We need a vacuum tube lifter on a floor-standing jib crane, for loading smooth panels. Our customers build panel saws and routers and want to sell it beside their machines as the loading aid, so it has to arrive ready to bolt down and wire up. One person should pick a panel off a stack, carry it, turn it as often as they like and set it down. Panels weigh 30 to 120 kg and run from 1.3 x 0.85 m to 3 x 1.5 m. The lowest lies 100 mm off the floor, and we need 1.6 m of lift. Go up at 0.5 m/s or better with a full load, and never down faster than 0.8 m/s. Moving a full panel sideways should take under 50 N by hand, and it should stay where it's left.

Reach is at least 4 m from the swing axis, over half a circle. It must fit under a 4.3 m ceiling, take no more than a metre square of floor, and weigh under 520 kg. The halls have a reinforced C25/30 slab, 200 mm thick, lots of wood dust and two shifts. Supply is 400 V three-phase on 16 A fuses, with a motor of 3.3 kW at most, IP55. Grip has to be at least twice the load, as EN 13155 asks. If the power dies the panel must stay gripped and come down gently, even with nobody touching the controls. With nothing on it, the head should hang quietly and not shoot up.

We expect about 150 a year. It's a middle-priced product: solid, not fancy. We have saws, lathes, mills, a weld shop and a paint line, and regular suppliers for sheet work, castings, forgings, extrusions, mouldings and rubber.

**Design reasoning**

**What hangs on the tube**

I start with the weight that the vacuum has to lift. The panel is 120 kg, and I allow 55 kg for head, handle and pads and about 5 kg for the lower half of the tube. That is 180 kg, or 1,770 N. A side channel blower of 3.3 kW works to about 50 kPa below atmosphere, and I set its relief valve at 45 kPa.

A tube of 200 bore has 0.031 m² and would need 56 kPa, which this blower can't give. A 300 tube needs only 25 kPa, but at 0.6 m/s it gives up 153 m³/h, nearly all of the blower's free 165 m³/h. A 250 tube has 0.049 m². It needs 36 kPa and gives up 106 m³/h. At 45 kPa it pulls 2,200 N. I take 250. Its stroke starts with the pads at 50 mm, so 1,600 would end 50 short of the full lift from the lowest panel, before any tilt or sag. I give it 1,700, on 2,550 of fabric: that leaves 850, a third.

One blower does both jobs: the pads are fed from the foot of the tube. Separate circuits would need a second air passage through a swivel that turns endlessly. With one circuit, grip and lift share the same vacuum, so the pads only need more area than the tube. Inside its seal each pad is 116 x 240 mm. Four make 0.111 m², and at 36 kPa they hold 4.0 kN, 3.4 times the panel's weight.

**Open pads and an empty head**

Each pad breathes through a 12 mm port of 113 mm². Between the pads and the tube sits a throttle, a disc 4.5 mm below a 26 mm hole, which passes about 370 mm². If one pad peels off, the others keep 370²/(370² + 113²), about 90%, of the tube's vacuum. Three pads then hold 2.7 kN, still 2.3 times the load. With all four open, the same throttle should keep about 12 kPa in the tube, which is what the empty head weighs.

To let go, a trigger opens a 56 mm vent under the pot where the pads' hoses meet. Its disc lies outside, so the vacuum holds it shut.

**The lever, and a power cut**

The operator's lever works an acetal cone in a 30 mm seat and lets air into the tube: up lifts, down lowers. The lowering speed is limited by the stop. From neutral at 4° to the stop at 9.5°, the cone rises 3.3 mm and adds about 190 mm². I estimate 0.7 m/s with 120 kg. A star knob shifts the cone for lighter panels.

In a power cut, the valve must shut by itself. A solenoid would need a cable through the endless swivel, so I use vacuum. A check flap closes the top of the tube. The lever is held at neutral only by a 40 mm vacuum capsule, fed from the blower's side of that flap. At 36 kPa it pulls 45 N on a 59 mm arm, or 2.7 N m. When the blower stops, the capsule lets go. The lever's spring gives 50 N on 22 mm, 1.1 N m, against about 0.7 N m from the lever's own weight, so the cone shuts. The load then sinks through the leaks and a 6 mm bleed, at an estimated 0.1 m/s with the bleed's shutter wide open. Turned shut, the shutter leaves only the leaks, and the panel may hang: it needs a stop that keeps some bleed open. With a hand still holding the lever at its stop, about 350 mm² stays open and 120 kg comes down at 0.7 x 350/190 = 1.3 m/s. When the blower stops, a vacuum-held flap in the handle tube must shut off all but the bleed's air. Its hold, its seat round the capsule's hose, which runs through the same tube, and the bleed's way past it have still to be worked out.

**An arm that one person can swing**

With trolley, tube and panel, 200 kg hangs at up to 4,573 mm from the pivot. An IPE 160 weighs 74 kg at this length, and with a 23 kg trolley rail it comes to 97 kg before it has a post. I make the rail the lower chord of a lattice instead. A 40 x 40 x 3 top chord, flat-bar webs 50 x 8 and the rail come to about 65 kg with post and pivots. At the root the chords are 580 mm apart, so the top one carries at most 17 kN, or 41 MPa of pull.

The last bay has no diagonal, and the chords are close together there. The upright at the tip is therefore a hollow section as wide as the chord, since it must pass the chord's pull into the rail by bending.

The two pivot bearings are 669 mm apart. Load and arm make 10.2 kN m, so each bearing takes 15 kN sideways. I use spherical roller bearings 22207, which forgive a welded frame that isn't quite in line. Boring the post after welding would need a large machine for a small hole. I turn two hubs to size and clamp them to the finished weldment with an M20 tie rod at 100 kN.

A spring-loaded pad rubs on the lower pivot plate at 148 mm radius. At 790 N and a friction of 0.3 it gives 35 N m. That is 8 N at full reach and 33 N with the trolley right in. It holds the loaded arm on a column up to about 3.4 mm per metre out of plumb.

**A column that hardly tilts the rail**

With the arm straight ahead, the column sees 10.7 kN m. A 150 x 150 x 6 section sees only about 70 MPa, but it tips the rail by some 15 mrad. The trolley would feel 30 N outward, more than the 20 N or so of its rolling drag. A 200 x 200 x 8 section tips 4.9 mrad, which makes 10 N, at 30 MPa. A 12.5 wall would be stiffer, but adds about 80 kg and breaks the mass limit.

The base is 580 square with eight M16 bonded anchors. If the back row takes it all, each pulls 10.7/(3 x 0.53) = 6.7 kN. The blower stands right behind the foot on its own plate, and the 5 µm filter hangs on the column's front.

**Trolley, swivel and hose**

Four acetal wheels on ball bearings carry 490 N each on the rail's lips, and two small bearings guide the plate in the slot. Below the hook, a sealed 6010 bearing carries the tube's 2 kN along its axis and lets it turn without end. The shaft seal lies above the bearing and keeps dusty suction air off it.

The main hose is 50 bore, so 106 m³/h moves at 15 m/s. It hangs in coils from a fixed sling and three carriers, which the hose itself drags along behind the trolley.

**Making 150 a year**

That volume doesn't pay for casting or moulding tools. Structure is sawn or laser cut and welded, and round parts are turned. Only the foam pad seals get a cutting die. Blower, filter, tube, bearings, ball joints and switchgear are bought. The supply runs from a junction box at the column's head to a lockable isolator, then a motor breaker with undervoltage release, so the blower doesn't restart by itself.

**Putting it up and looking after it**

The column is welded with a bar through both pivot bores. On site it goes onto its anchors, the arm is offered up between the plates, and the pins go in from above and below. Carriers and trolley run in from the rail's open end before the end stop closes it. The tube arrives built onto its head and swivel, and its hook is fixed to the trolley with one bolt. Hovers and slew brake are set last, then comes a proof load. Pivots are greased through nipples, and the brake spring comes out from above, through a hole in the rail's roof.

**Check against the brief**

- 120 kg within 3.3 kW: met on force, 36 kPa needed and 45 available. Hovering from 30 to 120 kg: to be tested.
- Lift 1.6 m: to be measured under full load. The stroke of 1,700 starts with the pads at 50 and ends 1,650 above the lowest panel. At full reach the column's 4.9 mrad takes 22 mm of that, which leaves 28 for the arm's sag. The stroke itself relies on the tube shortening to 850, to be tested with its supplier.
- Up at 0.5 m/s, down below 0.8: estimated at 0.6 and 0.7, to be tested. The 165 m³/h is free flow: for 0.5 the blower's curve must show 88 m³/h at 36 kPa, plus leaks. Down is missed with the lever held in a power cut, or the knob set too light.
- Lowest panel at 100 mm: met, pads reach 50.
- Panel sizes: met. The pads span 1,163 x 736, and the handlebar is 1,072 from the centre, beyond a 1.5 m panel's edge.
- Reach and swing: met, 4.57 m and 200°. Endless turning of the panel: met.
- Height: met, 3.96 m. Floor: met, about 0.61 x 0.84 m.
- Mass: 476 kg estimated, to be weighed.
- Under 50 N by hand: to be tested. The slew brake alone takes 33 N with the trolley right in, and the hose's drag comes on top.
- Staying put: to be tested near the tip, where the arm's own sag adds to the column's tilt. The trolley's drag holds about 10 mrad; if the arm adds over 5 to the column's 4.9, it needs a brake.
- Twice the grip: met, 3.4 times.
- Power cut: missed with the lever held at its stop, not shown with the shutter shut, otherwise to be tested. Quiet empty head: to be tested.
- Supply and IP55: met by the bought units, 3.3 kW and 7 A on 16 A fuses, all IP55 or better. Slab: the resin supplier's tables must confirm the anchors.
- Two shifts: not shown. Swinging a full load from side to side puts a range of nearly 60 MPa on the column's foot, so its welds and the arm's need a fatigue sum.
- Wood dust: the filter guards the blower. Whether cone and check flap still seal when dusty is to be tested.
- Ready to bolt down and wire up: open. Column, arm and tube are joined on site; which hoses and cables come fitted must be settled.
- Cost: not costed.

The open last bay bends more than the rest: its stress and slope must be calculated before release. I accept one weak spot. One millimetre of wear or run-out under the brake changes its force by 9%.

One I can't accept: a panel heavier than the knob is set for sinks until the lever is pulled up. That can crush a foot, so the cone must set itself by the tube's vacuum instead, to be tested from the empty head to 120 kg. Until the pads grip it must stay as for 120 kg: through their ports and the throttle they already let in about 290 mm², and a wider cone would let the empty head sink. What moves the cone, and how far at each vacuum, has still to be worked out.

The model that follows doesn't have this cone, the flap in the handle tube or the shutter's stop yet. All three hold up its release, for safety.

design.py (build123d, millimetres) builds the pieces and their assembly, and ends with product, the parts list, where each made piece names the folder of its shop programs. Its other words: bodies: what moves as one, the first standing still; joins: how the copies of a body hold; joints: a tree, each at 0 in the pose drawn; after: joints that move first; holds_by: the pair that keeps a setting, or hand, or load; stops: copies that meet at the end of a range; couples: gears, screws, belts and cables; followers: pushed along until they touch; springs: their two ends; cables: drawn only; order: each copy with the way it comes from, and how far; show: about six seconds of the product at work; stands: false if it is held, hung or bolted down; mounted: what a wall, door or bench holds; slings: cloth or cord fast to two bodies; limbs: a latch, tab or flap that bends as part of its piece; carries: the load of its use; yearly: how many are made in a year; spec: the ratings, loads, sizes and flows of such a product; drives: what moves each axis; tools: tool points with their payload. Part 1 of 4:

FILE: design.py
"""Vacuum tube lifter for panels, 120 kg, on a pillar jib crane with a lattice arm."""
import math

from build123d import *


# ---- Column
BASE, BASE_T, BASE_R = 580, 20, 25
ANCHOR_PITCH, ANCHOR_HOLE = 240, 20  # eight M16 anchors on a 480 square
ANCHOR_OUT, ANCHOR_DEPTH = 50, 140
COLUMN, COLUMN_R, COLUMN_TOP = 200, 16, 3920
COLUMN_WALL = 8
LID_T, LID_LEDGE = 8, 6  # the ledge takes a 6 fillet all round, which carries the upper pivot's 15 kN at 18 MPa
COLUMN_L = COLUMN_TOP - LID_T - BASE_T
FACE = COLUMN / 2
CORNER = (FACE - COLUMN_R) * math.sqrt(2) + COLUMN_R
GUSSET_OUT, GUSSET_H, GUSSET_T = 115, 530, 10
PIVOT_Y = -200
TOP_W, TOP_FRONT, TOP_BACK, TOP_T = 150, 80, 285, 20
RATING_X = 20  # two tapped holes for the rating plate
SECTOR_R, SECTOR_T, SECTOR_Z, SECTOR_BACK = 170, 12, 3212, 138
SECTOR_TOP = SECTOR_Z + SECTOR_T
KNEE_OUT, KNEE_H, KNEE_X = 155, 160, 76
TIE_Z = (1860, 2730, 3460)

# ---- Slew pivots: a flanged pin and a spherical roller bearing 22207 at each end of the post
PIN_D, PIN_FLANGE, PIN_FLANGE_T, PIN_PCD = 35, 90, 10, 66
ROLLER_OD, ROLLER_W = 72, 23
HUB_D, HUB_H, HUB_SPIGOT, HUB_GAP, HUB_SEAT = 92, 30, 15, 2, ROLLER_OD - 0.05
HUB_TAIL, HUB_TAIL_D, HUB_WELL, HUB_WELL_D = 40, 58, 24, 46
TIE_ROD_D, TIE_ROD_L = 20, 630  # class 8.8, drawn up to 100 kN: it clamps both finished hubs onto the welded post
SLEW_POSE, SLEW_HALF = 186, 100
BUFFER_D, BUFFER_L, BUFFER_Z, BUFFER_STUD = 30, 15, 3243, 10
STOP_R, STOP_W, STOP_T, STOP_H, STOP_HOLE, STOP_PITCH = 150, 45, 40, 55, 24, 22

# ---- Arm: r runs outward from the pivot
POST, POST_WALL = 70, 4
POST_Z = SECTOR_TOP + HUB_GAP + HUB_H
POST_L = COLUMN_TOP - HUB_GAP - HUB_H - POST_Z
ROOT = POST / 2
RAIL_Z, RAIL_W, RAIL_H, RAIL_END = 3258, 50, 55, 4700
RAIL_WALL, RAIL_SLOT = 3.5, 15
RAIL_TOP = RAIL_Z + RAIL_H
CHORD, CHORD_WALL, CHORD_Z, CHORD_SLOPE = 40, 3, 3865, 5.9
WEB_W, WEB_T, FIRST_BAY, BAY = 50, 8, 950, 890
UPRIGHT_R = [FIRST_BAY + BAY * k for k in range(5)]
CHORD_END = UPRIGHT_R[-1] + WEB_W / 2
CHORD_L = (CHORD_END - ROOT) / math.cos(math.radians(CHORD_SLOPE))
CROSS_BOLT_Z, SLING_R, INNER_STOP, OUTER_STOP = 3296, 360, 515, 4670
SPACER_D, SPACER_WALL, SPACER_HOLE = 14, 2.5, 14.5
BUMPER_D, BUMPER_WALL, BUMPER_L = 24, 5.5, 40
FENDER_BOLTS = (120, SLING_R, INNER_STOP)
FENDER_R, FENDER_L, FENDER_T, FENDER_H, FENDER_Z = 68, 505, 18, 48, 3284
STRIKER_R, STRIKER_L, STRIKER_H = 50, 130, 30
BRAKE_R, BRAKE_BORE, BRAKE_PAD_L, BRAKE_ACCESS = 148, 20.5, 20, 28  # the drag brake lies in the striker, and is set and changed from above the rail
BRAKE_PLUG, BRAKE_PITCH, BRAKE_THREAD_L, BRAKE_KEY, BRAKE_KEY_L = 27, 2, 40, 8, 10
BRAKE_SPRING_L = 53  # 64 when free: 790 N, and 35 N m on the arm; 1 of rise or fall in its track, which is left unpainted, changes that by 9%
BRAKE_Z = RAIL_Z - STRIKER_H
BRAKE_DEPTH = SECTOR_TOP + BRAKE_PAD_L + BRAKE_SPRING_L - BRAKE_Z

# ---- Trolley and hose carriers
WHEEL_D, WHEEL_LIP, WHEEL_Y, WHEEL_FLANGE = 44, 4, 8.5, 1.5
BALL_BORE, BALL_OD, BALL_W = 12, 28, 8  # bearing 6001
AXLE_Z = RAIL_Z + RAIL_WALL + WHEEL_D / 2
AXLE_SEAT, AXLE_HALF, CLIP_GROOVE = 16, 19.5, 1.05
RUNNER_T, RUNNER_UP, RUNNER_DOWN = 8, 18, 20.5  # the plates stay 3.5 clear of the slot's edges and 8 of the roof
CARRIER_L, CARRIER_BASE, CARRIER_TAB, CARRIER_EYE = 150, 90, 26, 66
TROLLEY_L, WHEELBASE, TROLLEY_TAB, TROLLEY_EYE = 170, 110, 90, 80
SIDE_BORE, SIDE_OD, SIDE_W, SIDE_SHIM, SIDE_X, SIDE_TAP = 4, 13, 5, 0.8, 72, 12  # two bearings 624 guide the trolley in the slot, with 1 a side
NOSE_D, NOSE_L, NOSE_STUD = 15, 10, 10  # the trolley's inner buffer
CARRIER_R = [INNER_STOP + SPACER_D / 2 + CARRIER_L * (k + 0.5) for k in range(3)]
TROLLEY_R = CARRIER_R[-1] + (CARRIER_L + TROLLEY_L) / 2 + NOSE_L
TRAVEL = OUTER_STOP - BUMPER_D / 2 - TROLLEY_L / 2 - TROLLEY_R
LINK_WIRE, LINK_R, LINK_L, LINK_GATE = 4, 10, 36, 20
LINK_TOP = AXLE_Z - CARRIER_EYE - 2
STRAP_W, SLING_W, STRAP_T, STRAP_LOOP = 8, 14, 1.5, 3
STRAP_EYE = LINK_TOP - 2 * LINK_R - LINK_L
HOSE_D, HOSE_BORE, HOSE_Z, SLING_HOSE_Z = 60, 50, 3025, 2970
HOOK_R, HOOK_WIRE, HOOK_DROP = 22, 14, 57
EYE_R, EYE_WIRE, EYE_H = 21, 12, 27
HOOK_PIN_Z = AXLE_Z - TROLLEY_EYE
HOOK_Z = HOOK_PIN_Z - HOOK_DROP

# ---- Top swivel
CAP_TOP = HOOK_Z - (HOOK_R - HOOK_WIRE / 2) - (EYE_R - EYE_WIRE / 2) - EYE_H
CAP_T, CAP_SPIGOT, CAP_PCD = 12, 8, 103
SWIVEL_D, SWIVEL_H, SWIVEL_BORE, PORT_H = 120, 101, 87, 68
CAP_GROOVE, CAP_GROOVE_D = (-6.5, -2.5), SWIVEL_BORE - 4.8  # for an O-ring 82 x 3
SWIVEL_Z = CAP_TOP - CAP_T - SWIVEL_H
SWIVEL_LIP, SWIVEL_LIP_D, JOURNAL_D, RACE_OD, RACE_W, RACE_SHOULDER = 5, 73, 50, 80, 16, 58  # sealed ball bearing 6010, which bears 8 kN along its axis
STEM_D, SEAL_OD, SEAL_W = 60, 85, 8  # shaft seal 60 x 85 x 8: it lies above the bearing, and keeps the suction air off it
SEAL_Z = SWIVEL_LIP + RACE_W + 1
STEM_BORE, STEM_HEAD, STEM_HEAD_T, STEM_THREAD_L = 38, 80, 10, 30  # M50 x 1.5 for a GUK locknut
SPANNER_Y, SPANNER_D, SPANNER_DEPTH = 32, 6, 6  # a face pin spanner holds the stem from above, while a socket drives the nut from below
STEM_RING_D, STEM_RING_W = 53.2, 2.6  # for an O-ring 50 x 2
SWIVEL_GAP = 2
RACE_Z = SWIVEL_GAP + SWIVEL_LIP
STEM_L = SWIVEL_GAP + SEAL_Z + SEAL_W + 3
PILOT_D, PILOT_WALL, PILOT_BEND, PILOT_X, PILOT_IN, PILOT_L, PILOT_HOSE = 5, 0.5, 10, 7, 12, 95, 6  # the pilot hose's 4 bore is stretched over this pipe and the capsule's barb, so that its recoil can't pull it off
PILOT_Z = STEM_L + STEM_HEAD_T / 2
FLAP_D, FLAP_X, FLAP_T, FLAP_SCREW_X, FLAP_SCREW_Y, FLAP_DISC, KEEPER_T = 68, -4.5, 2, -31, 8, 42, 1.5
TAIL_IN, TAIL_COLLAR, TAIL_L, TAIL_GROOVES, GROOVE_W = 15, 4, 45, (27, 37), 4

# ---- Lift tube
TUBE_BORE, TUBE_WALL, RIB_H, RIB_PITCH, STROKE = 250, 3, 5, 20, 1700
ADAPTER_D, ADAPTER_BAND, ADAPTER_SPIGOT, ADAPTER_WEB, ADAPTER_BORE = 258, 28, 42, 12, 234
ADAPTER_GROOVES, CLAMP_Z, CLAMP_W = (7, 17), 4, 20
TOP_ADAPTER_Z = SWIVEL_Z - SWIVEL_GAP
SLEEVE_H, SLEEVE_LAP = 36, 6

# ---- Head and suction frame: x runs along the handle, y along the beam
HEAD_POSE = 70
BEAM_L, BEAM_W, BEAM_H, BEAM_WALL, BEAM_Z = 1820, 50, 30, 2.5, 230
BEAM_TOP, BEAM_LOW = BEAM_Z + BEAM_H / 2, BEAM_Z - BEAM_H / 2
POT, POT_T, POT_Z, POT_H = 120, 4, 142, 115
FLANGE_L, FLANGE_W, FLANGE_R, FLANGE_T, FLANGE_SCREW_X, FLANGE_SCREW_Y = 168, 146, 30, 10, 72, 42
GASKET_T, GASKET_SET = 2, 1.6  # washers in the gasket's holes set its squeeze
GASKET_Z = POT_Z + POT_H + FLANGE_T
FLANGE_Z = GASKET_Z + GASKET_SET
HEAD_D, HEAD_WALL, HEAD_L, HEAD_PCD, HEAD_PORT = 139.7, 8, 87, 110, 70
HEAD_PILOT_D, HEAD_PILOT, HEAD_STEP_D, HEAD_STEP = 122, 10, 130, 2.3  # an O-ring 130 x 3 round the step seals on the tube's end, so its bore may be out of round
HEAD_Z = FLANGE_Z + FLANGE_T
ADAPTER_Z = HEAD_Z + HEAD_L + HEAD_STEP
THROTTLE_X, THROTTLE_PORT, THROTTLE_D, THROTTLE_T, THROTTLE_GAP = -40, 26, 30, 8, 4.5  # with the pads' ports it holds the empty head up, at 12 kPa in the tube
THROTTLE_Z = FLANGE_Z - THROTTLE_GAP
WINDOW_X, WINDOW_L, WINDOW_W = -23, 66, 52
SCREW_BOSS_D, SCREW_BOSS_L = 18, 10
TUBE_Z = ADAPTER_Z + ADAPTER_BAND
TUBE_L = TOP_ADAPTER_Z - ADAPTER_BAND - TUBE_Z
FRONT_END, TAIL_END, WEIGHT_X, WEIGHT_PITCH = 395, 470, -350, 24
WEIGHT_LOW, WEIGHT_HIGH = (60, 150, 80), (70, 160, 70)
END_W, END_H, END_T = 56, 66, 6
STAY_T, SADDLE, SADDLE_L, U_BOLT_SPAN = 6, 30, 100, 51
LINE_Z, LINE_D, LINE_BORE, STUB_L, STUB_OUT = 183, 48, 40, 45, 38
TEE_Y, TEE_ARM, SPARE_L, PUSH_ON = 855, 55, 270, 30
LINE_START = POT / 2 + STUB_OUT - PUSH_ON
LINE_L = TEE_Y - TEE_ARM + PUSH_ON - LINE_START
LINE_TIE_Y, SPARE_TIE_X = 630, 195
CROSS, CROSS_WALL, CROSS_L, CROSS_Y, CROSS_Z = 30, 3, 950, 420, 138
CROSS_STOP = CROSS_L / 2 - 22  # a screw through each end keeps a slack slider on
CHEEK_W, CHEEK_T, CHEEK_PITCH, BLOCK_H = 50, 4, 28, 16
CROSS_TOP = CROSS_Z + CROSS / 2
UPPER_BOLT_Z, LOWER_BOLT_Z = BEAM_TOP + BLOCK_H / 2, BEAM_LOW - 3.5
PAD_X, PAD_W, PAD_L, PAD_R, PAD_T, PAD_Z = 300, 136, 260, 20, 5, 62
PAD_SEAL_W, PAD_SEAL_H, PAD_RIM_W, PAD_RIM_T, NIPPLE_Y, NIPPLE_L = 10, 12, 14, 4, 85, 37
PAD_PORT = 12  # a third of the throttle's area: if one pad peels, the others keep 90% of the vacuum
PAD_TOP = PAD_Z + PAD_T
PAD_THREAD, PAD_PITCH, PAD_BALL, PAD_BALL_Z, PAD_JOINT_H, PAD_JOINT_STUD, PAD_TILT = 12, 1, 14, 8, 24, 10, 10  # the pad's ball joint
SLIDER, SLIDER_WALL, SLIDER_L, GUIDE, GUIDE_L = 40, 4, 50, 25, 46
SLIDER_PLAY = (SLIDER - 2 * SLIDER_WALL - CROSS) / 2
SLIDER_Z = CROSS_Z - SLIDER_PLAY
PAD_Y = CROSS_Y - SLIDER_PLAY + (SLIDER + GUIDE) / 2
STUD_D, STUD_COLLAR, PAD_FLOAT = 12, 16, 20
PAD_SPRING, PAD_SPRING_L = dict(wire=2, outer=22, coils=6, free=49), 41
STUD_Z = PAD_TOP + PAD_JOINT_H
GUIDE_Z = STUD_Z + PAD_SPRING_L
BRANCH_D, BRANCH_BORE = 40, 32

# ---- Handle and control valve
HANDLE_D, HANDLE_WALL, HANDLE_Z, HANDLE_START = 45, 2, 330, 60
GAUGE_X, GAUGE_D, BOSS_D, BOSS_L, G14, G14_PITCH = 178, 63, 22, 30, 13.16, 1.337
VALVE, VALVE_WALL, VALVE_X, VALVE_L, VALVE_END_T = 60, 3, 890, 210, 4
VALVE_TOP = HANDLE_Z + VALVE / 2
HANDLE_L = VALVE_X - HANDLE_START
SEAT_X, HINGE_X, SPRING_X, CAPSULE_X, PLUNGER_X, BAR_X, SHUTTER_X = 925, 960, 982, 1024, 1064, 1072, 1000
SEAT_D, SEAT_FIT, SEAT_BORE, SEAT_H = 38, 34, 30, 6
GATE_D, GATE_TIP, GATE_H, GATE_TAP = 36, 12, 24, 15  # a cone of 90 degrees: it opens 62 mm2 for each 1 of lift
LEVER_T, LEVER_W, LEVER_SPAN, LEVER_BAR, LEVER_BAR_W, LEVER_BACK, LEVER_OUT, EAR_W = 5, 40, 55, 340, 30, 52, 160, 26
LEVER_BEND = (LEVER_SPAN - LEVER_W) / 2
HINGE_D, HINGE_L, HINGE_BLOCK, HINGE_DROP, EAR_R = 8, 70, 16, 18.5, 7
HINGE_RISE, HINGE_BLOCK_H = SEAT_H + SEAT_BORE / 2, 30  # level with the point about which the cone can rock in its seat, so that it shuts at every trim
HINGE_Z = VALVE_TOP + HINGE_RISE
LEVER_Z = HINGE_Z + HINGE_DROP
GATE_Z = VALVE_TOP + SEAT_H - (SEAT_BORE - GATE_TIP) / 2
EAR_H, HINGE_HALF = HINGE_DROP + EAR_R, LEVER_SPAN / 2 + LEVER_T + 0.3
# The lever is drawn shut, as it stands with the blower off. Running, it stands at NEUTRAL, and the load hovers. Pulled up 10 at the thumb bar, it lifts 120 kg at 0.6 m/s;
# pushed down 14 to its stop, it adds 190 mm2 at any trim, and lowers 120 kg at 0.7 m/s and 30 kg at 0.4. It can't vent the tube or the pads any further.
NEUTRAL, LEVER_OPEN = 4, 9.5
LEVER_STOP = HINGE_RISE + HINGE_DROP / math.cos(math.radians(LEVER_OPEN)) - (VALVE_X + VALVE_L + VALVE_END_T - HINGE_X) * math.tan(math.radians(LEVER_OPEN))
LEVER_SPRING, LEVER_SPRING_L, PEG_D, PEG_L = dict(wire=1.6, outer=18, coils=10, free=72), LEVER_Z - VALVE_TOP, 12, 6
# The trim knob screws the gate back for a lighter load: not at all for 120 kg, two turns for 30 kg. Its spring keeps it set, at 0.1 N m.
TRIM_KNOB, TRIM_STUD, TRIM_PITCH, TRIM_IN, TRIM_OUT = 32, 50, 1.25, 1.5, 4.5
TRIM_SPRING, TRIM_SPRING_L = dict(wire=1.4, outer=13, coils=5, free=25), 14
# A plunger M16 meets the box at NEUTRAL, so that the push on the thumb bar rises evenly with the speed, from 13 to 28 N.
PLUNGER_D, PLUNGER_L, PLUNGER_PIN, PLUNGER_STROKE = 16, 58, 7.5, 15
PLUNGER_Z = (PLUNGER_PIN / 2 - HINGE_RISE + (PLUNGER_X - HINGE_X) * math.sin(math.radians(NEUTRAL))) / math.cos(math.radians(NEUTRAL)) - PLUNGER_PIN / 2 - HINGE_DROP
# Only the capsule holds the lever at NEUTRAL, and its vacuum is tapped on the blower's side of the check flap. When the blower stops it lets go, and spring and suction shut the gate.
CAPSULE_D, CAPSULE_BORE, CAPSULE_DEPTH, CAPSULE_STROKE, CAPSULE_FLANGE, CAPSULE_SCREW = 44, 40, 26, 15, (60, 48, 3), (25, 16)
ROD_D, ROD_NUT_D, ROD_SLOT = 5, 11.8, (13, 6.5)
ROD_REACH = CAPSULE_X - HINGE_X - math.sqrt(ROD_NUT_D ** 2 - ROD_SLOT[1] ** 2) / 2
ROD_PULL = ROD_REACH * math.tan(math.radians(NEUTRAL)) - (HINGE_DROP + LEVER_T) * (1 / math.cos(math.radians(NEUTRAL)) - 1)
BAR_D, BAR_L, GRIP_L = 25, 500, 120
SHUTTER_D, SHUTTER_T, BLEED_D, BLEED_R = 46, 10, 6, 14  # wide open, the bleed lets 120 kg down at 0.1 m/s when the power fails

# ---- Release valve under the pot, and its trigger on the handlebar
# The vent is over six times the throttle: open, it leaves the pads 40 N of grip, while the tube keeps enough vacuum to lift the head clear.
VENT_X, VENT_Y, VENT_D = 14, -2, 56
RELEASE_Y, RELEASE_RISE, RELEASE_BLOCK_H, RELEASE_OPEN = 44, 11, 20, 18
RELEASE_Z = POT_Z - RELEASE_RISE
RELEASE_ARM, RELEASE_SIDE, RELEASE_SPRING_ARM, RELEASE_WIRE_ARM = RELEASE_Y - VENT_Y, 26, 30, 50
DISC_D, DISC_SEAL_T, DISC_BITE, DISC_SPIGOT, DISC_SPIGOT_L = 68, 3, 0.5, 12, 2.6
DISC_H = HINGE_DROP + RELEASE_RISE - DISC_SEAL_T + DISC_BITE
LUG_W, LUG_L, LUG_T, LUG_Z = 24, 44, 6, RELEASE_Z - HINGE_DROP + LEVER_SPRING_L
TRIGGER_Y, TRIGGER_PIVOT, TRIGGER_ARM, TRIGGER_SWING, TRIGGER_LUG, TRIGGER_SCREW_Z = 112, 30, 30, 30, 16, -20
SHEATH_D, WIRE_D, ADJUSTER_H, SHEATH_TIE_X = 5, 1.6, 17, 830

# ---- Filter, blower and switchgear
FILTER_D, FILTER_Z, FILTER_H, BOWL_H, FILTER_PORT = 156, 1510, 240, 78, 190
BAND_Z, BAND_W, BAND_T = 1605, 20, 0.8
BRACKET_W, BRACKET_H, BRACKET_T, BRACKET_PITCH, BRACKET_SLOT, FILTER_GAP = 80, 46, 3, 32, 15, 17
FILTER_Y = -(FACE + FILTER_GAP + FILTER_D / 2)
BRACKET_D = FILTER_GAP + FILTER_D / 2 - math.sqrt((FILTER_D / 2) ** 2 - (BRACKET_W / 2 - BRACKET_T) ** 2)
PUMP_X, PUMP_Y, PUMP_Z = -170, 395, 160
PUMP_FEET_X, PUMP_FEET_Y, PUMP_FOOT_T = (40, 180), 80, 12  # IEC 100L feet, 140 x 160
PUMP_BASE_T, MOUNT_D, MOUNT_H = BASE_T, 40, 40
PORT_Y, PORT_UP, INLET_END = 92, 105, 150
BOX_W, BOX_D, BOX_INSET, BOX_WALL, GLAND_Z = 92, 94, 10, 3, 24
ISOLATOR_BODY, BREAKER_BODY, TERMINAL = (54, 64, 56), (45, 90, 66), (6, 44, 36)
ISOLATOR_Z, ISOLATOR_H, BREAKER_Z, BREAKER_H, JUNCTION_Z = 1338, 120, 1160, 156, 3810
BREAKER_SLOPE, KNOB_PLATE = 12, 1
EARTH_Y, EARTH_Z, EARTH_OUT, CABLE_D = 45, 1470, 25, 12

LOW = (Align.CENTER, Align.CENTER, Align.MIN)
HIGH = (Align.CENTER, Align.CENTER, Align.MAX)


def polar(r, angle):
    return r * math.cos(math.radians(angle)), r * math.sin(math.radians(angle))


def chord_under(r):
    """Height of the top chord's underside above the rail."""
    return CHORD_Z - (r - ROOT) * math.tan(math.radians(CHORD_SLOPE)) - CHORD / 2 / math.cos(math.radians(CHORD_SLOPE)) - RAIL_TOP


def stop_frame(side):
    """On the sector, under the face of the slew stop; x radial, y away from the arm."""
    return Rot(0, 0, 270 + side * SLEW_HALF) * Pos(STOP_R, side * (RAIL_W / 2 + BUFFER_L), 0) * Rot(0, 0, 90 - side * 90)


ANCHORS = [(i * ANCHOR_PITCH, j * ANCHOR_PITCH) for i in (-1, 0, 1) for j in (-1, 0, 1) if i or j]
PIN_SCREWS = [polar(PIN_PCD / 2, 45 + 90 * k) for k in range(4)]
CAP_SCREWS = [polar(CAP_PCD / 2, 45 + 90 * k) for k in range(4)]
HEAD_SCREWS = [polar(HEAD_PCD / 2, 45 + 90 * k) for k in range(4)]
FLANGE_SCREWS = [(i * FLANGE_SCREW_X, j * FLANGE_SCREW_Y) for i in (-1, 1) for j in (-1, 1)]
STOP_BOLTS = [tuple((stop_frame(side) * Pos(k * STOP_PITCH / 2, STOP_HOLE, 0)).position)[:2] for side in (1, -1) for k in (-1, 1)]
BOX_SCREWS = [(j * (BOX_W / 2 - BOX_INSET), z + k * (h / 2 - BOX_INSET)) for z, h in ((ISOLATOR_Z, ISOLATOR_H), (BREAKER_Z, BREAKER_H), (JUNCTION_Z, BOX_W)) for j in (-1, 1) for k in (-1, 1)]
PUMP_FEET = [(x, j * PUMP_FEET_Y) for x in PUMP_FEET_X for j in (-1, 1)]
PUMP_ANCHORS = [(PUMP_FEET_X[0] - 15, 0), (PUMP_FEET_X[1] + 15, 0)]
CAPSULE_SCREWS = [(k * CAPSULE_SCREW[0], k * CAPSULE_SCREW[1]) for k in (-1, 1)]


# ---- Stock shapes
def tube(d, wall, length):
    with BuildPart() as part:
        with BuildSketch():
            Circle(d / 2)
            Circle(d / 2 - wall, mode=Mode.SUBTRACT)
        extrude(amount=length)
    return part.part


def hollow_section(w, h, wall, length):
    """Cold-formed, with corners of twice the wall."""
    with BuildPart() as part:
        with BuildSketch():
            RectangleRounded(w, h, 2 * wall)
            RectangleRounded(w - 2 * wall, h - 2 * wall, wall, mode=Mode.SUBTRACT)
        extrude(amount=length)
    return part.part


def disc(d, thickness):
    with BuildPart() as part:
        Cylinder(d / 2, thickness, align=LOW)
    return part.part


def turned(*profile):
    """A solid of revolution about z from its (r, z) corners."""
    with BuildPart() as part:
        with BuildSketch(Plane.XZ):
            Polygon(*profile, align=None)
        revolve(axis=Axis.Z)
    return part.part


# ---- Column
def make_base_plate():
    with BuildPart() as part:
        with BuildSketch():
            RectangleRounded(BASE, BASE, BASE_R)
            with Locations(*ANCHORS):
                Circle(ANCHOR_HOLE / 2, mode=Mode.SUBTRACT)
            Circle(25, mode=Mode.SUBTRACT)  # vents and drains the column
        extrude(amount=BASE_T)
    return part.part


def make_column():
    with BuildPart() as part:
        add(hollow_section(COLUMN, COLUMN, COLUMN_WALL, COLUMN_L))
        with Locations(*[Plane((0, -FACE, BAND_Z + k * BRACKET_PITCH / 2 - BASE_T), z_dir=(0, -1, 0)) for k in (-1, 1)]):
            Hole(3, COLUMN_WALL + 1)
        with Locations(*[Plane((-FACE, y, z - BASE_T), z_dir=(-1, 0, 0)) for y, z in BOX_SCREWS]):
            Hole(2.5, COLUMN_WALL + 1)
        with Locations(Plane((-FACE, EARTH_Y, EARTH_Z - BASE_T), z_dir=(-1, 0, 0))):
            Hole(3, COLUMN_WALL + 1)
    return part.part


def make_foot_gusset():
    with BuildPart() as part:
        with BuildSketch():
            Polygon((0, 0), (GUSSET_OUT, 0), (GUSSET_OUT, 10), (10, GUSSET_H), (0, GUSSET_H), align=None)
        extrude(amount=GUSSET_T)
    return part.part


def make_column_lid():
    with BuildPart() as part:
        with BuildSketch():
            RectangleRounded(COLUMN - 2 * LID_LEDGE, COLUMN - 2 * LID_LEDGE, COLUMN_R - LID_LEDGE)
        extrude(amount=LID_T)
    return part.part


def make_top_plate():
    with BuildPart() as part:
        with BuildSketch() as outline:
            with Locations((0, (TOP_BACK - TOP_FRONT) / 2)):
                Rectangle(TOP_W, TOP_FRONT + TOP_BACK)
            chamfer(outline.vertices().group_by(Axis.Y)[0], 14)
            Circle(PIN_D / 2, mode=Mode.SUBTRACT)
            with Locations(*PIN_SCREWS):
                Circle(5, mode=Mode.SUBTRACT)
        extrude(amount=TOP_T)
        with Locations(*[Plane((k * RATING_X, -TOP_FRONT, TOP_T / 2), z_dir=(0, -1, 0)) for k in (-1, 1)]):
            Hole(3, 14)
    return part.part


def make_sector_plate():
    with BuildPart() as part:
        with BuildSketch() as outline:
            with BuildLine():
                ThreePointArc((-SECTOR_R, 0), (0, -SECTOR_R), (SECTOR_R, 0))
                Polyline((SECTOR_R, 0), (SECTOR_R, SECTOR_BACK), (-SECTOR_R, SECTOR_BACK), (-SECTOR_R, 0))
            make_face()
            fillet(outline.vertices().group_by(Axis.Y)[-1], 8)
            with Locations((0, -PIVOT_Y)):
                RectangleRounded(COLUMN + 1, COLUMN, COLUMN_R, mode=Mode.SUBTRACT)
            Circle(PIN_D / 2, mode=Mode.SUBTRACT)
            with Locations(*PIN_SCREWS):
                Circle(5, mode=Mode.SUBTRACT)
            with Locations(*STOP_BOLTS):
                Circle(5.5, mode=Mode.SUBTRACT)
        extrude(amount=SECTOR_T)
    return part.part


def make_sector_gusset():
    with BuildPart() as part:
        with BuildSketch():
            Polygon((0, 0), (0, -KNEE_H), (10, -KNEE_H), (KNEE_OUT, -10), (KNEE_OUT, 0), align=None)
        extrude(amount=GUSSET_T)
    return part.part


def pivot_pin(plate):
    """Its shank passes the plate, the spacer and the bearing; grease goes down its middle."""
    r, tip, flange = PIN_D / 2 - 0.01, -(plate + HUB_GAP + ROLLER_W), PIN_FLANGE / 2
    with BuildPart() as part:
        add(turned((0, tip), (r - 1, tip), (r, tip + 1), (r, 0), (flange, 0), (flange, PIN_FLANGE_T - 1), (flange - 1, PIN_FLANGE_T), (0, PIN_FLANGE_T)))
        with Locations(*[(x, y, PIN_FLANGE_T) for x, y in PIN_SCREWS]):
            Hole(5.5)
        with Locations((0, 0, PIN_FLANGE_T)):
            CounterBoreHole(2.5, 3, 10)  # M6 for the nipple
    return part.part


def make_upper_pin():
    return pivot_pin(TOP_T)


def make_lower_pin():
    return pivot_pin(SECTOR_T)


def make_bearing_spacer():
    """Also cut 1, 1.5, 2.5 and 3 thick, and chosen to take up the gap that welding leaves."""
    return tube(45, 4.75, HUB_GAP)


def make_stop_block():
    """A push of 200 N at the arm's tip comes onto it as 6.1 kN."""
    with BuildPart() as part:
        Box(STOP_W, STOP_T, STOP_H, align=(Align.CENTER, Align.MIN, Align.MIN))
        with Locations(*[(k * STOP_PITCH / 2, STOP_HOLE, STOP_H) for k in (-1, 1)]):
            Hole(5.5)
        with Locations(Plane((0, 0, BUFFER_Z - SECTOR_TOP), z_dir=(0, -1, 0))):
            Hole(4, BUFFER_STUD + 3)
    return part.part


def make_filter_bracket():
    """A channel: the filter lies on its edges, and the band runs through its slots."""
    with BuildPart() as part:
        with BuildSketch(Plane.XZ) as side:
            Rectangle(BRACKET_W, BRACKET_D, align=(Align.CENTER, Align.MIN))
            fillet(side.vertices().group_by(Axis.Y)[0], 2 * BRACKET_T)
            with Locations((0, BRACKET_T + BRACKET_D)):
                RectangleRounded(BRACKET_W - 2 * BRACKET_T, 2 * BRACKET_D, BRACKET_T, mode=Mode.SUBTRACT)
        extrude(amount=BRACKET_H / 2, both=True)
        with Locations((0, 0, BRACKET_SLOT)):
            Box(2 * BRACKET_W, BAND_W + 1, BRACKET_T, align=HIGH, mode=Mode.SUBTRACT)
        with GridLocations(0, BRACKET_PITCH, 1, 2):
            Hole(3.3)
    return part.part


def make_pump_base():
    with BuildPart() as part:
        with BuildSketch():
            with Locations((sum(PUMP_FEET_X) / 2, 0)):
                RectangleRounded(230, 204, 12)
            with Locations(*PUMP_FEET):
                Circle(4, mode=Mode.SUBTRACT)
            with Locations(*PUMP_ANCHORS):
                Circle(ANCHOR_HOLE / 2, mode=Mode.SUBTRACT)
        extrude(amount=PUMP_BASE_T)
    return part.part


# ---- Arm
def make_root_post():
    with BuildPart() as part:
        add(hollow_section(POST, POST, POST_WALL, POST_L))
        with Locations(Plane((ROOT, 0, CHORD_Z - POST_Z), z_dir=(1, 0, 0))):
            Hole(3, POST_WALL + 1)  # vents the post into the chord
    return part.part


def make_pivot_hub():
    """Finished on the lathe and never welded. The tie rod's nut lies in the well under the bearing."""
    r, spigot, tail, seat, well, floor = HUB_D / 2, POST / 2 - POST_WALL - 0.2, HUB_TAIL_D / 2, HUB_SEAT / 2, HUB_WELL_D / 2, HUB_H - ROLLER_W
    hole = TIE_ROD_D / 2 + 1
    return turned((hole, -HUB_TAIL), (tail - 1, -HUB_TAIL), (tail, 1 - HUB_TAIL), (tail, -HUB_SPIGOT - 3), (spigot, -HUB_SPIGOT), (spigot, 0), (r - 1, 0), (r, 1), (r, HUB_H - 1), (r - 1, HUB_H),
                  (seat + 1, HUB_H), (seat, HUB_H - 1), (seat, floor), (seat - 5, floor), (seat - 5, floor - 2), (well, floor - 2), (well, -HUB_WELL), (hole, -HUB_WELL))


def make_top_chord():
    """Both ends are cut plumb."""
    with BuildPart() as part:
        with Locations((0, 0, -10)):
            add(hollow_section(CHORD, CHORD, CHORD_WALL, CHORD_L + 20))
        plumb = (-math.sin(math.radians(CHORD_SLOPE)), 0, math.cos(math.radians(CHORD_SLOPE)))
        split(bisect_by=Plane((0, 0, 0), z_dir=plumb), keep=Keep.TOP)
        split(bisect_by=Plane((0, 0, CHORD_L), z_dir=plumb), keep=Keep.BOTTOM)
    return part.part


def make_chord_cap():
    with BuildPart() as part:
        with BuildSketch():
            RectangleRounded(CHORD - 2, CHORD - 2, 5)
            Circle(2, mode=Mode.SUBTRACT)  # vent
        extrude(amount=3)
    return part.part


def make_upright(k):
    half = WEB_W / 2
    with BuildPart() as part:
        with BuildSketch():
            Polygon((-half, 0), (half, 0), (half, chord_under(UPRIGHT_R[k] + half)), (-half, chord_under(UPRIGHT_R[k] - half)), align=None)
        extrude(amount=WEB_T)
    return part.part


def make_upright_e():
    """A hollow section as wide as the top chord, so that its sides stand in line with the chord's walls."""
    height = chord_under(UPRIGHT_R[-1])
    with BuildPart() as part:
        add(hollow_section(WEB_W, CHORD, CHORD_WALL, height + 10))
        split(bisect_by=Plane(Pos(0, 0, height) * Rot(0, CHORD_SLOPE, 0)), keep=Keep.BOTTOM)
    return part.part


def bay_start(k):
    return UPRIGHT_R[k - 1] + WEB_W / 2 if k else ROOT


def make_diagonal(k):
    """Falls outward through bay k; its ends fill the corners."""
    span = UPRIGHT_R[k] - WEB_W / 2 - bay_start(k)
    high, low = chord_under(bay_start(k)), chord_under(bay_start(k) + span)
    top, foot = Vector(0, high - 10), Vector(span, -12)
    with BuildPart() as part:
        with BuildSketch():
            Polygon((0, 0), (span, 0), (span, low), (0, high), align=None)
            with Locations((top + foot) / 2):
                Rectangle(2 * span, WEB_W, rotation=math.degrees(math.atan2(foot.Y - top.Y, span)), mode=Mode.INTERSECT)
        extrude(amount=WEB_T)
    return part.part


def make_rail():
    with BuildPart() as part:
        with BuildSketch(Plane.YZ):
            with Locations((0, RAIL_H / 2)):
                RectangleRounded(RAIL_W, RAIL_H, RAIL_WALL + 3)
                RectangleRounded(RAIL_W - 2 * RAIL_WALL, RAIL_H - 2 * RAIL_WALL, 3, mode=Mode.SUBTRACT)
            Rectangle(RAIL_SLOT, 4 * RAIL_WALL, mode=Mode.SUBTRACT)
        extrude(amount=RAIL_END - ROOT)
        with Locations(*[Plane((r - ROOT, 0, CROSS_BOLT_Z - RAIL_Z), z_dir=(0, 1, 0)) for r in (*FENDER_BOLTS, OUTER_STOP)]):
            Hole(SPACER_HOLE / 2)
        with Locations((BRAKE_R - ROOT, 0, RAIL_H)):
            Hole(BRAKE_ACCESS / 2)
        with Locations((UPRIGHT_R[-1] - ROOT, 0, RAIL_H)):
            Hole(2, RAIL_WALL + 1)  # vents the hollow upright at the tip
    return part.part


def make_fender():
    with BuildPart() as part:
        Box(FENDER_L, FENDER_T, FENDER_H, align=Align.MIN)
        with Locations(*[Plane((r - FENDER_R, 0, CROSS_BOLT_Z - FENDER_Z), z_dir=(0, 1, 0)) for r in FENDER_BOLTS]):
            Hole(4.5)
    return part.part


def make_rail_spacer():  # goes in from the side, through both walls, and keeps its cross bolt from closing the slot
    return tube(SPACER_D, SPACER_WALL, RAIL_W)


def make_striker():  # ties the rail's lips together, and meets the slew buffers
    with BuildPart() as part:
        Box(RAIL_W, STRIKER_H, STRIKER_L, align=LOW)
        with Locations(Plane((0, STRIKER_H / 2, BRAKE_R - STRIKER_R), z_dir=(0, 1, 0))):
            Hole(BRAKE_PLUG / 2)
    return part.part


def make_stop_sleeve():
    return tube(BUMPER_D, BUMPER_WALL, BUMPER_L)


def brake_screw_blank():
    r, bore, top = BRAKE_PLUG / 2, BRAKE_BORE / 2, BRAKE_DEPTH + BRAKE_KEY_L
    return turned((bore, 0), (r - 1.5, 0), (r, 1.5), (r, top - 1), (r - 1, top), (0, top), (0, BRAKE_DEPTH), (bore, BRAKE_DEPTH))


def make_brake_screw():  # hollow: it guides the pad and its spring
    with BuildPart() as part:
        add(brake_screw_blank())
        with BuildSketch(Plane.XY.offset(BRAKE_DEPTH)):
            RegularPolygon(BRAKE_KEY / 2, 6, major_radius=False)
        extrude(amount=BRAKE_KEY_L, mode=Mode.SUBTRACT)
    return part.part


def make_brake_pad():
    r, h = BRAKE_BORE / 2 - 0.1, BRAKE_PAD_L
    return turned((0, 0), (r - 0.5, 0), (r, 0.5), (r, h - 0.5), (r - 0.5, h), (0, h))


# ---- Trolley and carriers
def runner(length, tab, eye, axles, holes):
    """The plate that runs in the rail's slot; its ends are the bumpers."""
    a, b, low = length / 2, tab / 2, -eye - 17
    with BuildPart() as part:
        with BuildSketch() as outline:
            Polygon((-a, RUNNER_UP), (-a, -RUNNER_DOWN), (-b, -RUNNER_DOWN), (-b, low), (b, low), (b, -RUNNER_DOWN), (a, -RUNNER_DOWN), (a, RUNNER_UP), align=None)
            fillet(outline.vertices(), 4)
            with Locations(*[(x, 0) for x in axles]):
                Circle(AXLE_SEAT / 2, mode=Mode.SUBTRACT)
            for drop, d in holes:
                with Locations((0, -drop)):
                    Circle(d / 2, mode=Mode.SUBTRACT)
        extrude(amount=RUNNER_T)
    return part.part


def trolley_blank():
    return runner(TROLLEY_L, TROLLEY_TAB, TROLLEY_EYE, (-WHEELBASE / 2, WHEELBASE / 2), ((TROLLEY_EYE, 10.5), (46, 26)))


def make_trolley_plate():
    with BuildPart() as part:
        add(trolley_blank())
        with Locations(*[Plane((k * SIDE_X, -RUNNER_DOWN, RUNNER_T / 2), z_dir=(0, -1, 0)) for k in (-1, 1)], Plane((-TROLLEY_L / 2, 0, RUNNER_T / 2), z_dir=(-1, 0, 0))):
            Cylinder(SIDE_BORE / 2, SIDE_TAP + 1, align=HIGH, mode=Mode.SUBTRACT)  # M4 for the side rollers and the buffer
    return part.part


def make_carrier_plate():
    return runner(CARRIER_L, CARRIER_TAB, CARRIER_EYE, (-CARRIER_BASE / 2, CARRIER_BASE / 2), ((CARRIER_EYE, 10),))


def make_axle():
    seat, journal, groove = AXLE_SEAT / 2 + 0.035, BALL_BORE / 2 - 0.01, WHEEL_Y + BALL_W
    half = [(seat, WHEEL_Y - 0.5), (seat - 0.5, WHEEL_Y), (journal, WHEEL_Y), (journal, groove), (4, groove), (4, groove + CLIP_GROOVE), (journal, groove + CLIP_GROOVE),
            (journal, AXLE_HALF - 0.5), (journal - 0.5, AXLE_HALF), (0, AXLE_HALF)]
    return turned(*[(r, -z) for r, z in half[::-1]], *half)


def make_wheel():  # its flange runs in the slot; its lip faces the plate, so that it can walk off its bearing neither way
    r, seat, flange = WHEEL_D / 2, BALL_OD / 2 - 0.045, WHEEL_FLANGE - WHEEL_LIP
    return turned((12, -WHEEL_LIP), (r + WHEEL_FLANGE, -WHEEL_LIP), (r + WHEEL_FLANGE, flange - 0.3), (r, flange), (r, BALL_W - 0.5), (r - 0.5, BALL_W),
                  (seat + 0.5, BALL_W), (seat, BALL_W - 0.5), (seat, 0), (12, 0))


# ---- Top swivel
def make_swivel_housing():
    r, room, seal, seat, lip = SWIVEL_D / 2, SWIVEL_BORE / 2, SEAL_OD / 2, RACE_OD / 2 - 0.01, SWIVEL_LIP_D / 2
    with BuildPart() as part:
        add(turned((lip, 0), (r - 1, 0), (r, 1), (r, SWIVEL_H - 1), (r - 1, SWIVEL_H), (room + 1, SWIVEL_H), (room, SWIVEL_H - 2), (room, SEAL_Z + SEAL_W + 2),
                   (seal, SEAL_Z + SEAL_W), (seal, SEAL_Z), (seat + 0.5, SEAL_Z), (seat, SEAL_Z - 1), (seat, SWIVEL_LIP), (lip, SWIVEL_LIP)))
        with Locations(*[(x, y, SWIVEL_H) for x, y in CAP_SCREWS]):
            Hole(3, 18)
        with Locations(Plane((r, 0, PORT_H), z_dir=(1, 0, 0))):
            Hole(HOSE_BORE / 2, r)
    return part.part


def make_swivel_cap():
    r, spigot, groove, (low, high) = SWIVEL_D / 2, SWIVEL_BORE / 2 - 0.05, CAP_GROOVE_D / 2, CAP_GROOVE
    with BuildPart() as part:
        add(turned((0, -CAP_SPIGOT), (spigot - 0.5, -CAP_SPIGOT), (spigot, 0.5 - CAP_SPIGOT), (spigot, low), (groove, low), (groove, high), (spigot, high), (spigot, 0),
                   (r, 0), (r, CAP_T - 1), (r - 1, CAP_T), (0, CAP_T)))
        with Locations(*[(x, y, CAP_T) for x, y in CAP_SCREWS]):
            Hole(3.3)
        Hole(6)  # M12 for the eye bolt, which goes in with thread sealant
    return part.part


def make_hose_tail():
    """For a 50 bore hose."""
    r, inner, end = HOSE_BORE / 2, 21, TAIL_COLLAR + TAIL_L
    grooves = [p for z in TAIL_GROOVES for p in ((r, z), (r - 1, z), (r - 1, z + GROOVE_W), (r, z + GROOVE_W))]
    return turned((inner, -TAIL_IN), (r - 1, -TAIL_IN), (r + 0.045, 1 - TAIL_IN), (r + 0.045, 0), (r + 4, 0), (r + 4, TAIL_COLLAR), (r, TAIL_COLLAR),
                  *grooves, (r, end - 4), (r - 1.5, end), (inner, end))


def make_swivel_stem():
    """Its nut clamps the adapter and the bearing's inner ring against its shoulder."""
    r, journal, inner, shoulder, top = STEM_D / 2 - 0.02, JOURNAL_D / 2, STEM_BORE / 2, RACE_Z + RACE_W, STEM_L + STEM_HEAD_T
    with BuildPart() as part:
        add(turned((inner, -STEM_THREAD_L), (journal - 1.5, -STEM_THREAD_L), (journal, 1.5 - STEM_THREAD_L), (journal, shoulder), (RACE_SHOULDER / 2, shoulder), (r, shoulder + 2), (r, STEM_L),
                   (STEM_HEAD / 2, STEM_L), (STEM_HEAD / 2, top - 0.5), (STEM_HEAD / 2 - 0.5, top), (inner, top)))
        with Locations(*[(FLAP_SCREW_X, k * FLAP_SCREW_Y, top) for k in (-1, 1)]):
            Hole(1.5, 7)
        with Locations(*[(0, k * SPANNER_Y, top) for k in (-1, 1)]):
            Hole(SPANNER_D / 2, SPANNER_DEPTH)
        with Locations(Plane((STEM_HEAD / 2, 0, PILOT_Z), z_dir=(1, 0, 0))):
            Hole(PILOT_D / 2 + 0.05, STEM_HEAD / 2)
    return part.part


def make_pilot_pipe():
    """Taps the vacuum above the check flap, through the stem's head, and leads it down the stem to the capsule's hose."""
    mouth = STEM_BORE / 2 + PILOT_IN
    with BuildPart() as part:
        with BuildLine(Plane.XZ):
            FilletPolyline((mouth, 0), (PILOT_X, 0), (PILOT_X, -PILOT_L), radius=PILOT_BEND)
        with BuildSketch(Plane.YZ.offset(mouth)):
            Circle(PILOT_D / 2)
            Circle(PILOT_D / 2 - PILOT_WALL, mode=Mode.SUBTRACT)
        sweep()
    return part.part


def make_check_flap():
    """Lies on the stem's mouth; shuts when the air turns back."""
    with BuildPart() as part:
        with BuildSketch():
            with Locations((FLAP_X, 0)):
                Circle(FLAP_D / 2)
            with Locations(*[(FLAP_SCREW_X, k * FLAP_SCREW_Y) for k in (-1, 1)]):
                Circle(1.7, mode=Mode.SUBTRACT)
        extrude(amount=FLAP_T)
    return part.part


def make_flap_disc():
    """Keeps the shut flap from being sucked into the stem."""
    return disc(FLAP_DISC, KEEPER_T)


def make_flap_keeper():
    with BuildPart() as part:
        with BuildSketch():
            SlotOverall(2 * FLAP_SCREW_Y + 10, 9, rotation=90)
            with GridLocations(0, 2 * FLAP_SCREW_Y, 1, 2):
                Circle(1.7, mode=Mode.SUBTRACT)
        extrude(amount=KEEPER_T)
    return part.part


def adapter_rim():
    """From the flat face round the band and the grooved spigot for the 250 tube, and down to the web."""
    r, spigot, top = ADAPTER_D / 2, TUBE_BORE / 2, ADAPTER_BAND + ADAPTER_SPIGOT
    grooves = [p for z in ADAPTER_GROOVES for p in ((spigot, ADAPTER_BAND + z), (spigot - 2, ADAPTER_BAND + z), (spigot - 2, ADAPTER_BAND + z + GROOVE_W), (spigot, ADAPTER_BAND + z + GROOVE_W))]
    return [(r - 2, 0), (r, 2), (r, ADAPTER_BAND), (spigot, ADAPTER_BAND), *grooves, (spigot, top - 5), (spigot - 2, top), (ADAPTER_BORE / 2, top), (ADAPTER_BORE / 2, ADAPTER_WEB)]


def make_top_adapter():
    hole, boss = JOURNAL_D / 2 + 0.1, RACE_SHOULDER / 2
    return turned((hole, STEM_RING_W - RACE_Z), (STEM_RING_D / 2, STEM_RING_W - RACE_Z), (STEM_RING_D / 2, -RACE_Z), (boss, -RACE_Z), (boss, 0), *adapter_rim(), (hole, ADAPTER_WEB))


def make_bottom_adapter():
    pilot, step = HEAD_PILOT_D / 2, HEAD_STEP_D / 2
    with BuildPart() as part:
        add(turned((HEAD_PORT / 2, -HEAD_PILOT), (pilot - 0.5, -HEAD_PILOT), (pilot, 0.5 - HEAD_PILOT), (pilot, -HEAD_STEP), (step, -HEAD_STEP), (step, 0),
                   *adapter_rim(), (HEAD_PORT / 2, ADAPTER_WEB)))
        with Locations(*HEAD_SCREWS):
            Hole(4.5)
    return part.part


# ---- Head, handle and control valve
def make_head_tube():
    with BuildPart() as part:
        add(tube(HEAD_D, HEAD_WALL, HEAD_L))
        with Locations(Plane((HEAD_D / 2, 0, HANDLE_Z - HEAD_Z), z_dir=(1, 0, 0))):
            Hole(HANDLE_D / 2 + 0.15, HEAD_D / 2)
    return part.part


def make_head_flange():
    with BuildPart() as part:
        with BuildSketch():
            RectangleRounded(FLANGE_L, FLANGE_W, FLANGE_R)
            with Locations((THROTTLE_X, 0)):
                Circle(THROTTLE_PORT / 2, mode=Mode.SUBTRACT)
            with Locations(*HEAD_SCREWS, *FLANGE_SCREWS):
                Circle(4, mode=Mode.SUBTRACT)
        extrude(amount=FLANGE_T)
    return part.part


def windowed_flange(hole, thickness):
    with BuildPart() as part:
        with BuildSketch():
            RectangleRounded(FLANGE_L, FLANGE_W, FLANGE_R)
            with Locations((WINDOW_X, 0)):
                RectangleRounded(WINDOW_L, WINDOW_W, 8, mode=Mode.SUBTRACT)
            with Locations(*FLANGE_SCREWS):
                Circle(hole / 2, mode=Mode.SUBTRACT)
        extrude(amount=thickness)
    return part.part


def make_head_gasket():
    return windowed_flange(17, GASKET_T)


def make_throttle_disc():
    return tube(THROTTLE_D, (THROTTLE_D - 8) / 2, THROTTLE_T)


def make_screw_boss():
    """Gives a thin wall a whole M8 thread."""
    return tube(SCREW_BOSS_D, (SCREW_BOSS_D - 8) / 2, SCREW_BOSS_L)


def make_handle_tube():
    with BuildPart() as part:
        add(tube(HANDLE_D, HANDLE_WALL, HANDLE_L))
        with Locations(Plane((-HANDLE_D / 2, 0, GAUGE_X - HANDLE_START), z_dir=(-1, 0, 0))):
            Hole(BOSS_D / 2 + 0.1, HANDLE_D / 2)
    return part.part


def make_gauge_boss():
    with BuildPart() as part:
        add(tube(BOSS_D, (BOSS_D - 11.8) / 2, BOSS_L))
        with Locations((0, 0, BOSS_L)):
            Hole(G14 / 2, 16)  # G1/4
    return part.part


def make_valve_box():
    """Along z, like the handle; its top is the -x wall."""
    half = VALVE / 2
    with BuildPart() as part:
        add(hollow_section(VALVE, VALVE, VALVE_WALL, VALVE_L))
        with Locations(Plane((-half, 0, SEAT_X - VALVE_X), z_dir=(-1, 0, 0))):
            Hole(SEAT_FIT / 2, half)
        with Locations(Plane((-half, 0, CAPSULE_X - VALVE_X), z_dir=(-1, 0, 0))):
            Hole(CAPSULE_D / 2 + 0.25, half)
        with Locations(*[Plane((-half, y, CAPSULE_X + x - VALVE_X), z_dir=(-1, 0, 0)) for x, y in CAPSULE_SCREWS]):
            Hole(2, half)
        with Locations(Plane((0, -half, SHUTTER_X - BLEED_R - VALVE_X), z_dir=(0, -1, 0))):
            Hole(BLEED_D / 2, half)
        with Locations(Plane((0, 0, BAR_X - VALVE_X), z_dir=(0, 1, 0))):
            Hole(BAR_D / 2 + 0.1)
    return part.part


def make_valve_neck():
    with BuildPart() as part:
        with BuildSketch():
            RectangleRounded(VALVE, VALVE, 2 * VALVE_WALL)
            Circle(HANDLE_D / 2 + 0.2, mode=Mode.SUBTRACT)
        extrude(amount=VALVE_END_T)
    return part.part


def make_valve_end():
    """Stands above the box, right under the thumb bar, as the stop that limits the lowering speed."""
    with BuildPart() as part:
        with BuildSketch():
            with Locations((-LEVER_STOP / 2, 0)):
                RectangleRounded(VALVE + LEVER_STOP, VALVE, 2 * VALVE_WALL)
        extrude(amount=VALVE_END_T)
    return part.part


def make_handlebar():
    return tube(BAR_D, 2, BAR_L)


def make_valve_seat():
    fit, inner = SEAT_FIT / 2 - 0.1, SEAT_BORE / 2
    return turned((inner, -4), (fit - 0.5, -4), (fit, -3.5), (fit, 0), (SEAT_D / 2, 0), (SEAT_D / 2, 3), (inner + 2, SEAT_H), (inner, SEAT_H))


def gate_blank():
    r, tip = GATE_D / 2, GATE_TIP / 2
    return turned((0, 0), (tip, 0), (r, r - tip), (r, GATE_H - 1), (r - 1, GATE_H), (0, GATE_H))


def make_gate():
    with BuildPart() as part:
        add(gate_blank())
        with Locations((0, 0, GATE_H)):
            Hole(4, GATE_TAP + 1)
    return part.part

def hinge_block(rise, height):
    """The pin's hole lies rise above the welded face."""
    with BuildPart() as part:
        with Locations((0, rise - height / 2)):
            Box(HINGE_BLOCK, height, LEVER_SPAN - 1, align=LOW)
        Hole(HINGE_D / 2)
    return part.part


def make_hinge_block():
    return hinge_block(HINGE_RISE, HINGE_BLOCK_H)


def make_hinge_pin():
    r, groove = HINGE_D / 2 - 0.03, HINGE_HALF
    return turned((0, -groove - 3), (5.5, -groove - 3), (6, -groove - 2.5), (6, -groove), (r, -groove), (r, groove), (3, groove), (3, groove + 0.8), (r, groove + 0.8),
                  (r, HINGE_L - groove - 0.5), (r - 0.5, HINGE_L - groove), (0, HINGE_L - groove))


def lever_blade():
    """The lever's flat blade and thumb bar, about the hinge."""
    half = [(-LEVER_BACK, LEVER_W / 2), (LEVER_OUT - LEVER_BAR_W, LEVER_W / 2), (LEVER_OUT - LEVER_BAR_W, LEVER_BAR / 2), (LEVER_OUT, LEVER_BAR / 2)]
    with BuildSketch() as blade:
        Polygon(*[(x, -y) for x, y in half], *half[::-1], align=None)
        fillet(blade.vertices(), 8)
        for x, d in ((SEAT_X, 9), (PLUNGER_X, PLUNGER_D + 0.5)):
            with Locations((x - HINGE_X, 0)):
                Circle(d / 2, mode=Mode.SUBTRACT)
        with Locations((CAPSULE_X - HINGE_X, 0)):
            SlotOverall(*ROD_SLOT, mode=Mode.SUBTRACT)
    return blade.sketch


def eared(blade):
    """A flat blade with two ears folded down for its hinge pin."""
    inner, low = LEVER_SPAN / 2, -EAR_H
    with BuildPart() as part:
        extrude(blade, amount=LEVER_T)
        with BuildSketch(Plane.YZ) as ears:
            Polygon((-inner - LEVER_T, low), (-inner, low), (-inner, 0), (inner, 0), (inner, low), (inner + LEVER_T, low), (inner + LEVER_T, LEVER_T), (-inner - LEVER_T, LEVER_T), align=None)
            fillet(ears.vertices().group_by(Axis.Y)[1], LEVER_BEND)
            fillet(ears.vertices().group_by(Axis.Y)[-1], LEVER_BEND + LEVER_T)
        extrude(amount=EAR_W / 2, both=True)
        fillet(part.edges().filter_by(Axis.Y).group_by(Axis.Z)[0], EAR_R)
        with Locations(Plane((0, 0, -HINGE_DROP), z_dir=(0, 1, 0))):
            Hole(HINGE_D / 2 + 0.05)
    return part.part


def make_lever():
    return eared(lever_blade())


def coil(spring, fitted):
    return tube(spring["outer"], spring["wire"], fitted)


def make_lever_spring():
    return coil(LEVER_SPRING, LEVER_SPRING_L)


def make_spring_peg():
    return disc(PEG_D, PEG_L)


def make_trim_spring():
    return coil(TRIM_SPRING, TRIM_SPRING_L)


def make_hover_shutter():
    """The fine valve: turned over the bleed hole, it trims the hover."""
    r = SHUTTER_D / 2
    with BuildPart() as part:
        add(turned((3.1, 1.5), (4.5, 1.5), (4.5, 0), (r, 0), (r, SHUTTER_T - 2), (r - 2, SHUTTER_T), (3.1, SHUTTER_T)))
        with Locations((BLEED_R, 0)):
            Hole(BLEED_D / 2)
    return part.part


# ---- Release valve
def release_blade():
    """About its hinge: the disc's arm, and the tail that reaches out beside the beam's hose for spring and wire."""
    half, back, end, side = LEVER_W / 2, -RELEASE_ARM - 14, RELEASE_WIRE_ARM + 10, RELEASE_SIDE + LUG_W / 2
    with BuildSketch() as blade:
        Polygon((back, -half), (half + 4, -half), (end, side - LUG_W), (end, side), (half, side), (half, half), (back, half), align=None)
        fillet(blade.vertices(), 5)
        for at, d in (((-RELEASE_ARM, 0), 6.6), ((RELEASE_WIRE_ARM, RELEASE_SIDE), 5)):
            with Locations(at):
                Circle(d / 2, mode=Mode.SUBTRACT)
    return blade.sketch


def make_release_lever():
    return eared(release_blade())


def make_release_block():
    return hinge_block(RELEASE_RISE, RELEASE_BLOCK_H)


def make_release_disc():
    """Lies outside the pot, so that the vacuum holds it shut."""
    return turned((3.3, -DISC_SPIGOT_L), (DISC_SPIGOT / 2, -DISC_SPIGOT_L), (DISC_SPIGOT / 2, 0), (DISC_D / 2, 0), (DISC_D / 2, 7), (11, DISC_H), (3.3, DISC_H))


def make_release_seal():
    return tube(DISC_D, (DISC_D - DISC_SPIGOT) / 2 + 0.2, DISC_SEAL_T)


def make_cable_lug():
    """Seats the release valve's spring, and takes the cable's adjuster."""
    with BuildPart() as part:
        Box(LUG_W, LUG_L, LUG_T, align=(Align.CENTER, Align.MIN, Align.MIN))
        with Locations((0, RELEASE_Y + RELEASE_WIRE_ARM - POT / 2)):
            Hole(3)
    return part.part


# ---- Suction frame
def pot_wall_holes(beam):
    """Sketches the stub's hole and the beam's window, z = 0 being the pot's underside."""
    with BuildSketch() as holes:
        with Locations((0, LINE_Z - POT_Z)):
            Circle(LINE_BORE / 2 + 0.15)
        if beam:
            with Locations((0, BEAM_Z - POT_Z)):
                RectangleRounded(BEAM_W + 0.4, BEAM_H + 0.4, 2 * BEAM_WALL)
    return holes.sketch


def make_pot_trough():
    with BuildPart() as part:
        with BuildSketch(Plane.YZ) as side:
            Rectangle(POT, POT_H, align=(Align.CENTER, Align.MIN))
            fillet(side.vertices().group_by(Axis.Y)[0], 2 * POT_T)
            with Locations((0, POT_T + POT_H)):
                RectangleRounded(POT - 2 * POT_T, 2 * POT_H, POT_T, mode=Mode.SUBTRACT)
        extrude(amount=POT / 2 - POT_T, both=True)
        with BuildSketch(Plane.XZ):
            add(pot_wall_holes(True))
        extrude(amount=POT, both=True, mode=Mode.SUBTRACT)
        with Locations((THROTTLE_X, 0, POT_T)):
            Hole(4.5)
        with Locations((VENT_X, VENT_Y, POT_T)):
            Hole(VENT_D / 2)
    return part.part


def make_pot_cheek():
    with BuildPart() as part:
        with BuildSketch() as side:
            Rectangle(POT, POT_H, align=(Align.CENTER, Align.MIN))
            fillet(side.vertices().group_by(Axis.Y)[0], 2 * POT_T)
            add(pot_wall_holes(False), mode=Mode.SUBTRACT)
        extrude(amount=POT_T)
    return part.part


def make_pot_lid():
    return windowed_flange(9, FLANGE_T)


def make_hose_stub():
    return tube(LINE_BORE, 2, STUB_L)


def make_beam():
    return hollow_section(BEAM_W, BEAM_H, BEAM_WALL, BEAM_L)


def make_front_bar():
    return hollow_section(BEAM_W, BEAM_H, BEAM_WALL, FRONT_END - POT / 2)


def make_tail_bar():
    with BuildPart() as part:
        add(hollow_section(BEAM_W, BEAM_H, BEAM_WALL, TAIL_END - POT / 2))
        with Locations(*[Plane((k * WEIGHT_PITCH / 2, 0, -WEIGHT_X - POT / 2), z_dir=(0, -1, 0)) for k in (-1, 1)]):
            Hole(4.5)
            Cylinder(7, BEAM_H, align=LOW, mode=Mode.SUBTRACT)  # lets the screws' heads in
    return part.part


def end_plate(above, thickness):
    """Closes a bar and hangs down before its hose."""
    with BuildPart() as part:
        with BuildSketch():
            with Locations((0, BEAM_H / 2 + 3 - END_H)):
                RectangleRounded(END_W, END_H + above, 6, align=(Align.CENTER, Align.MIN))
            Circle(3, mode=Mode.SUBTRACT)  # vent
        extrude(amount=thickness)
    return part.part
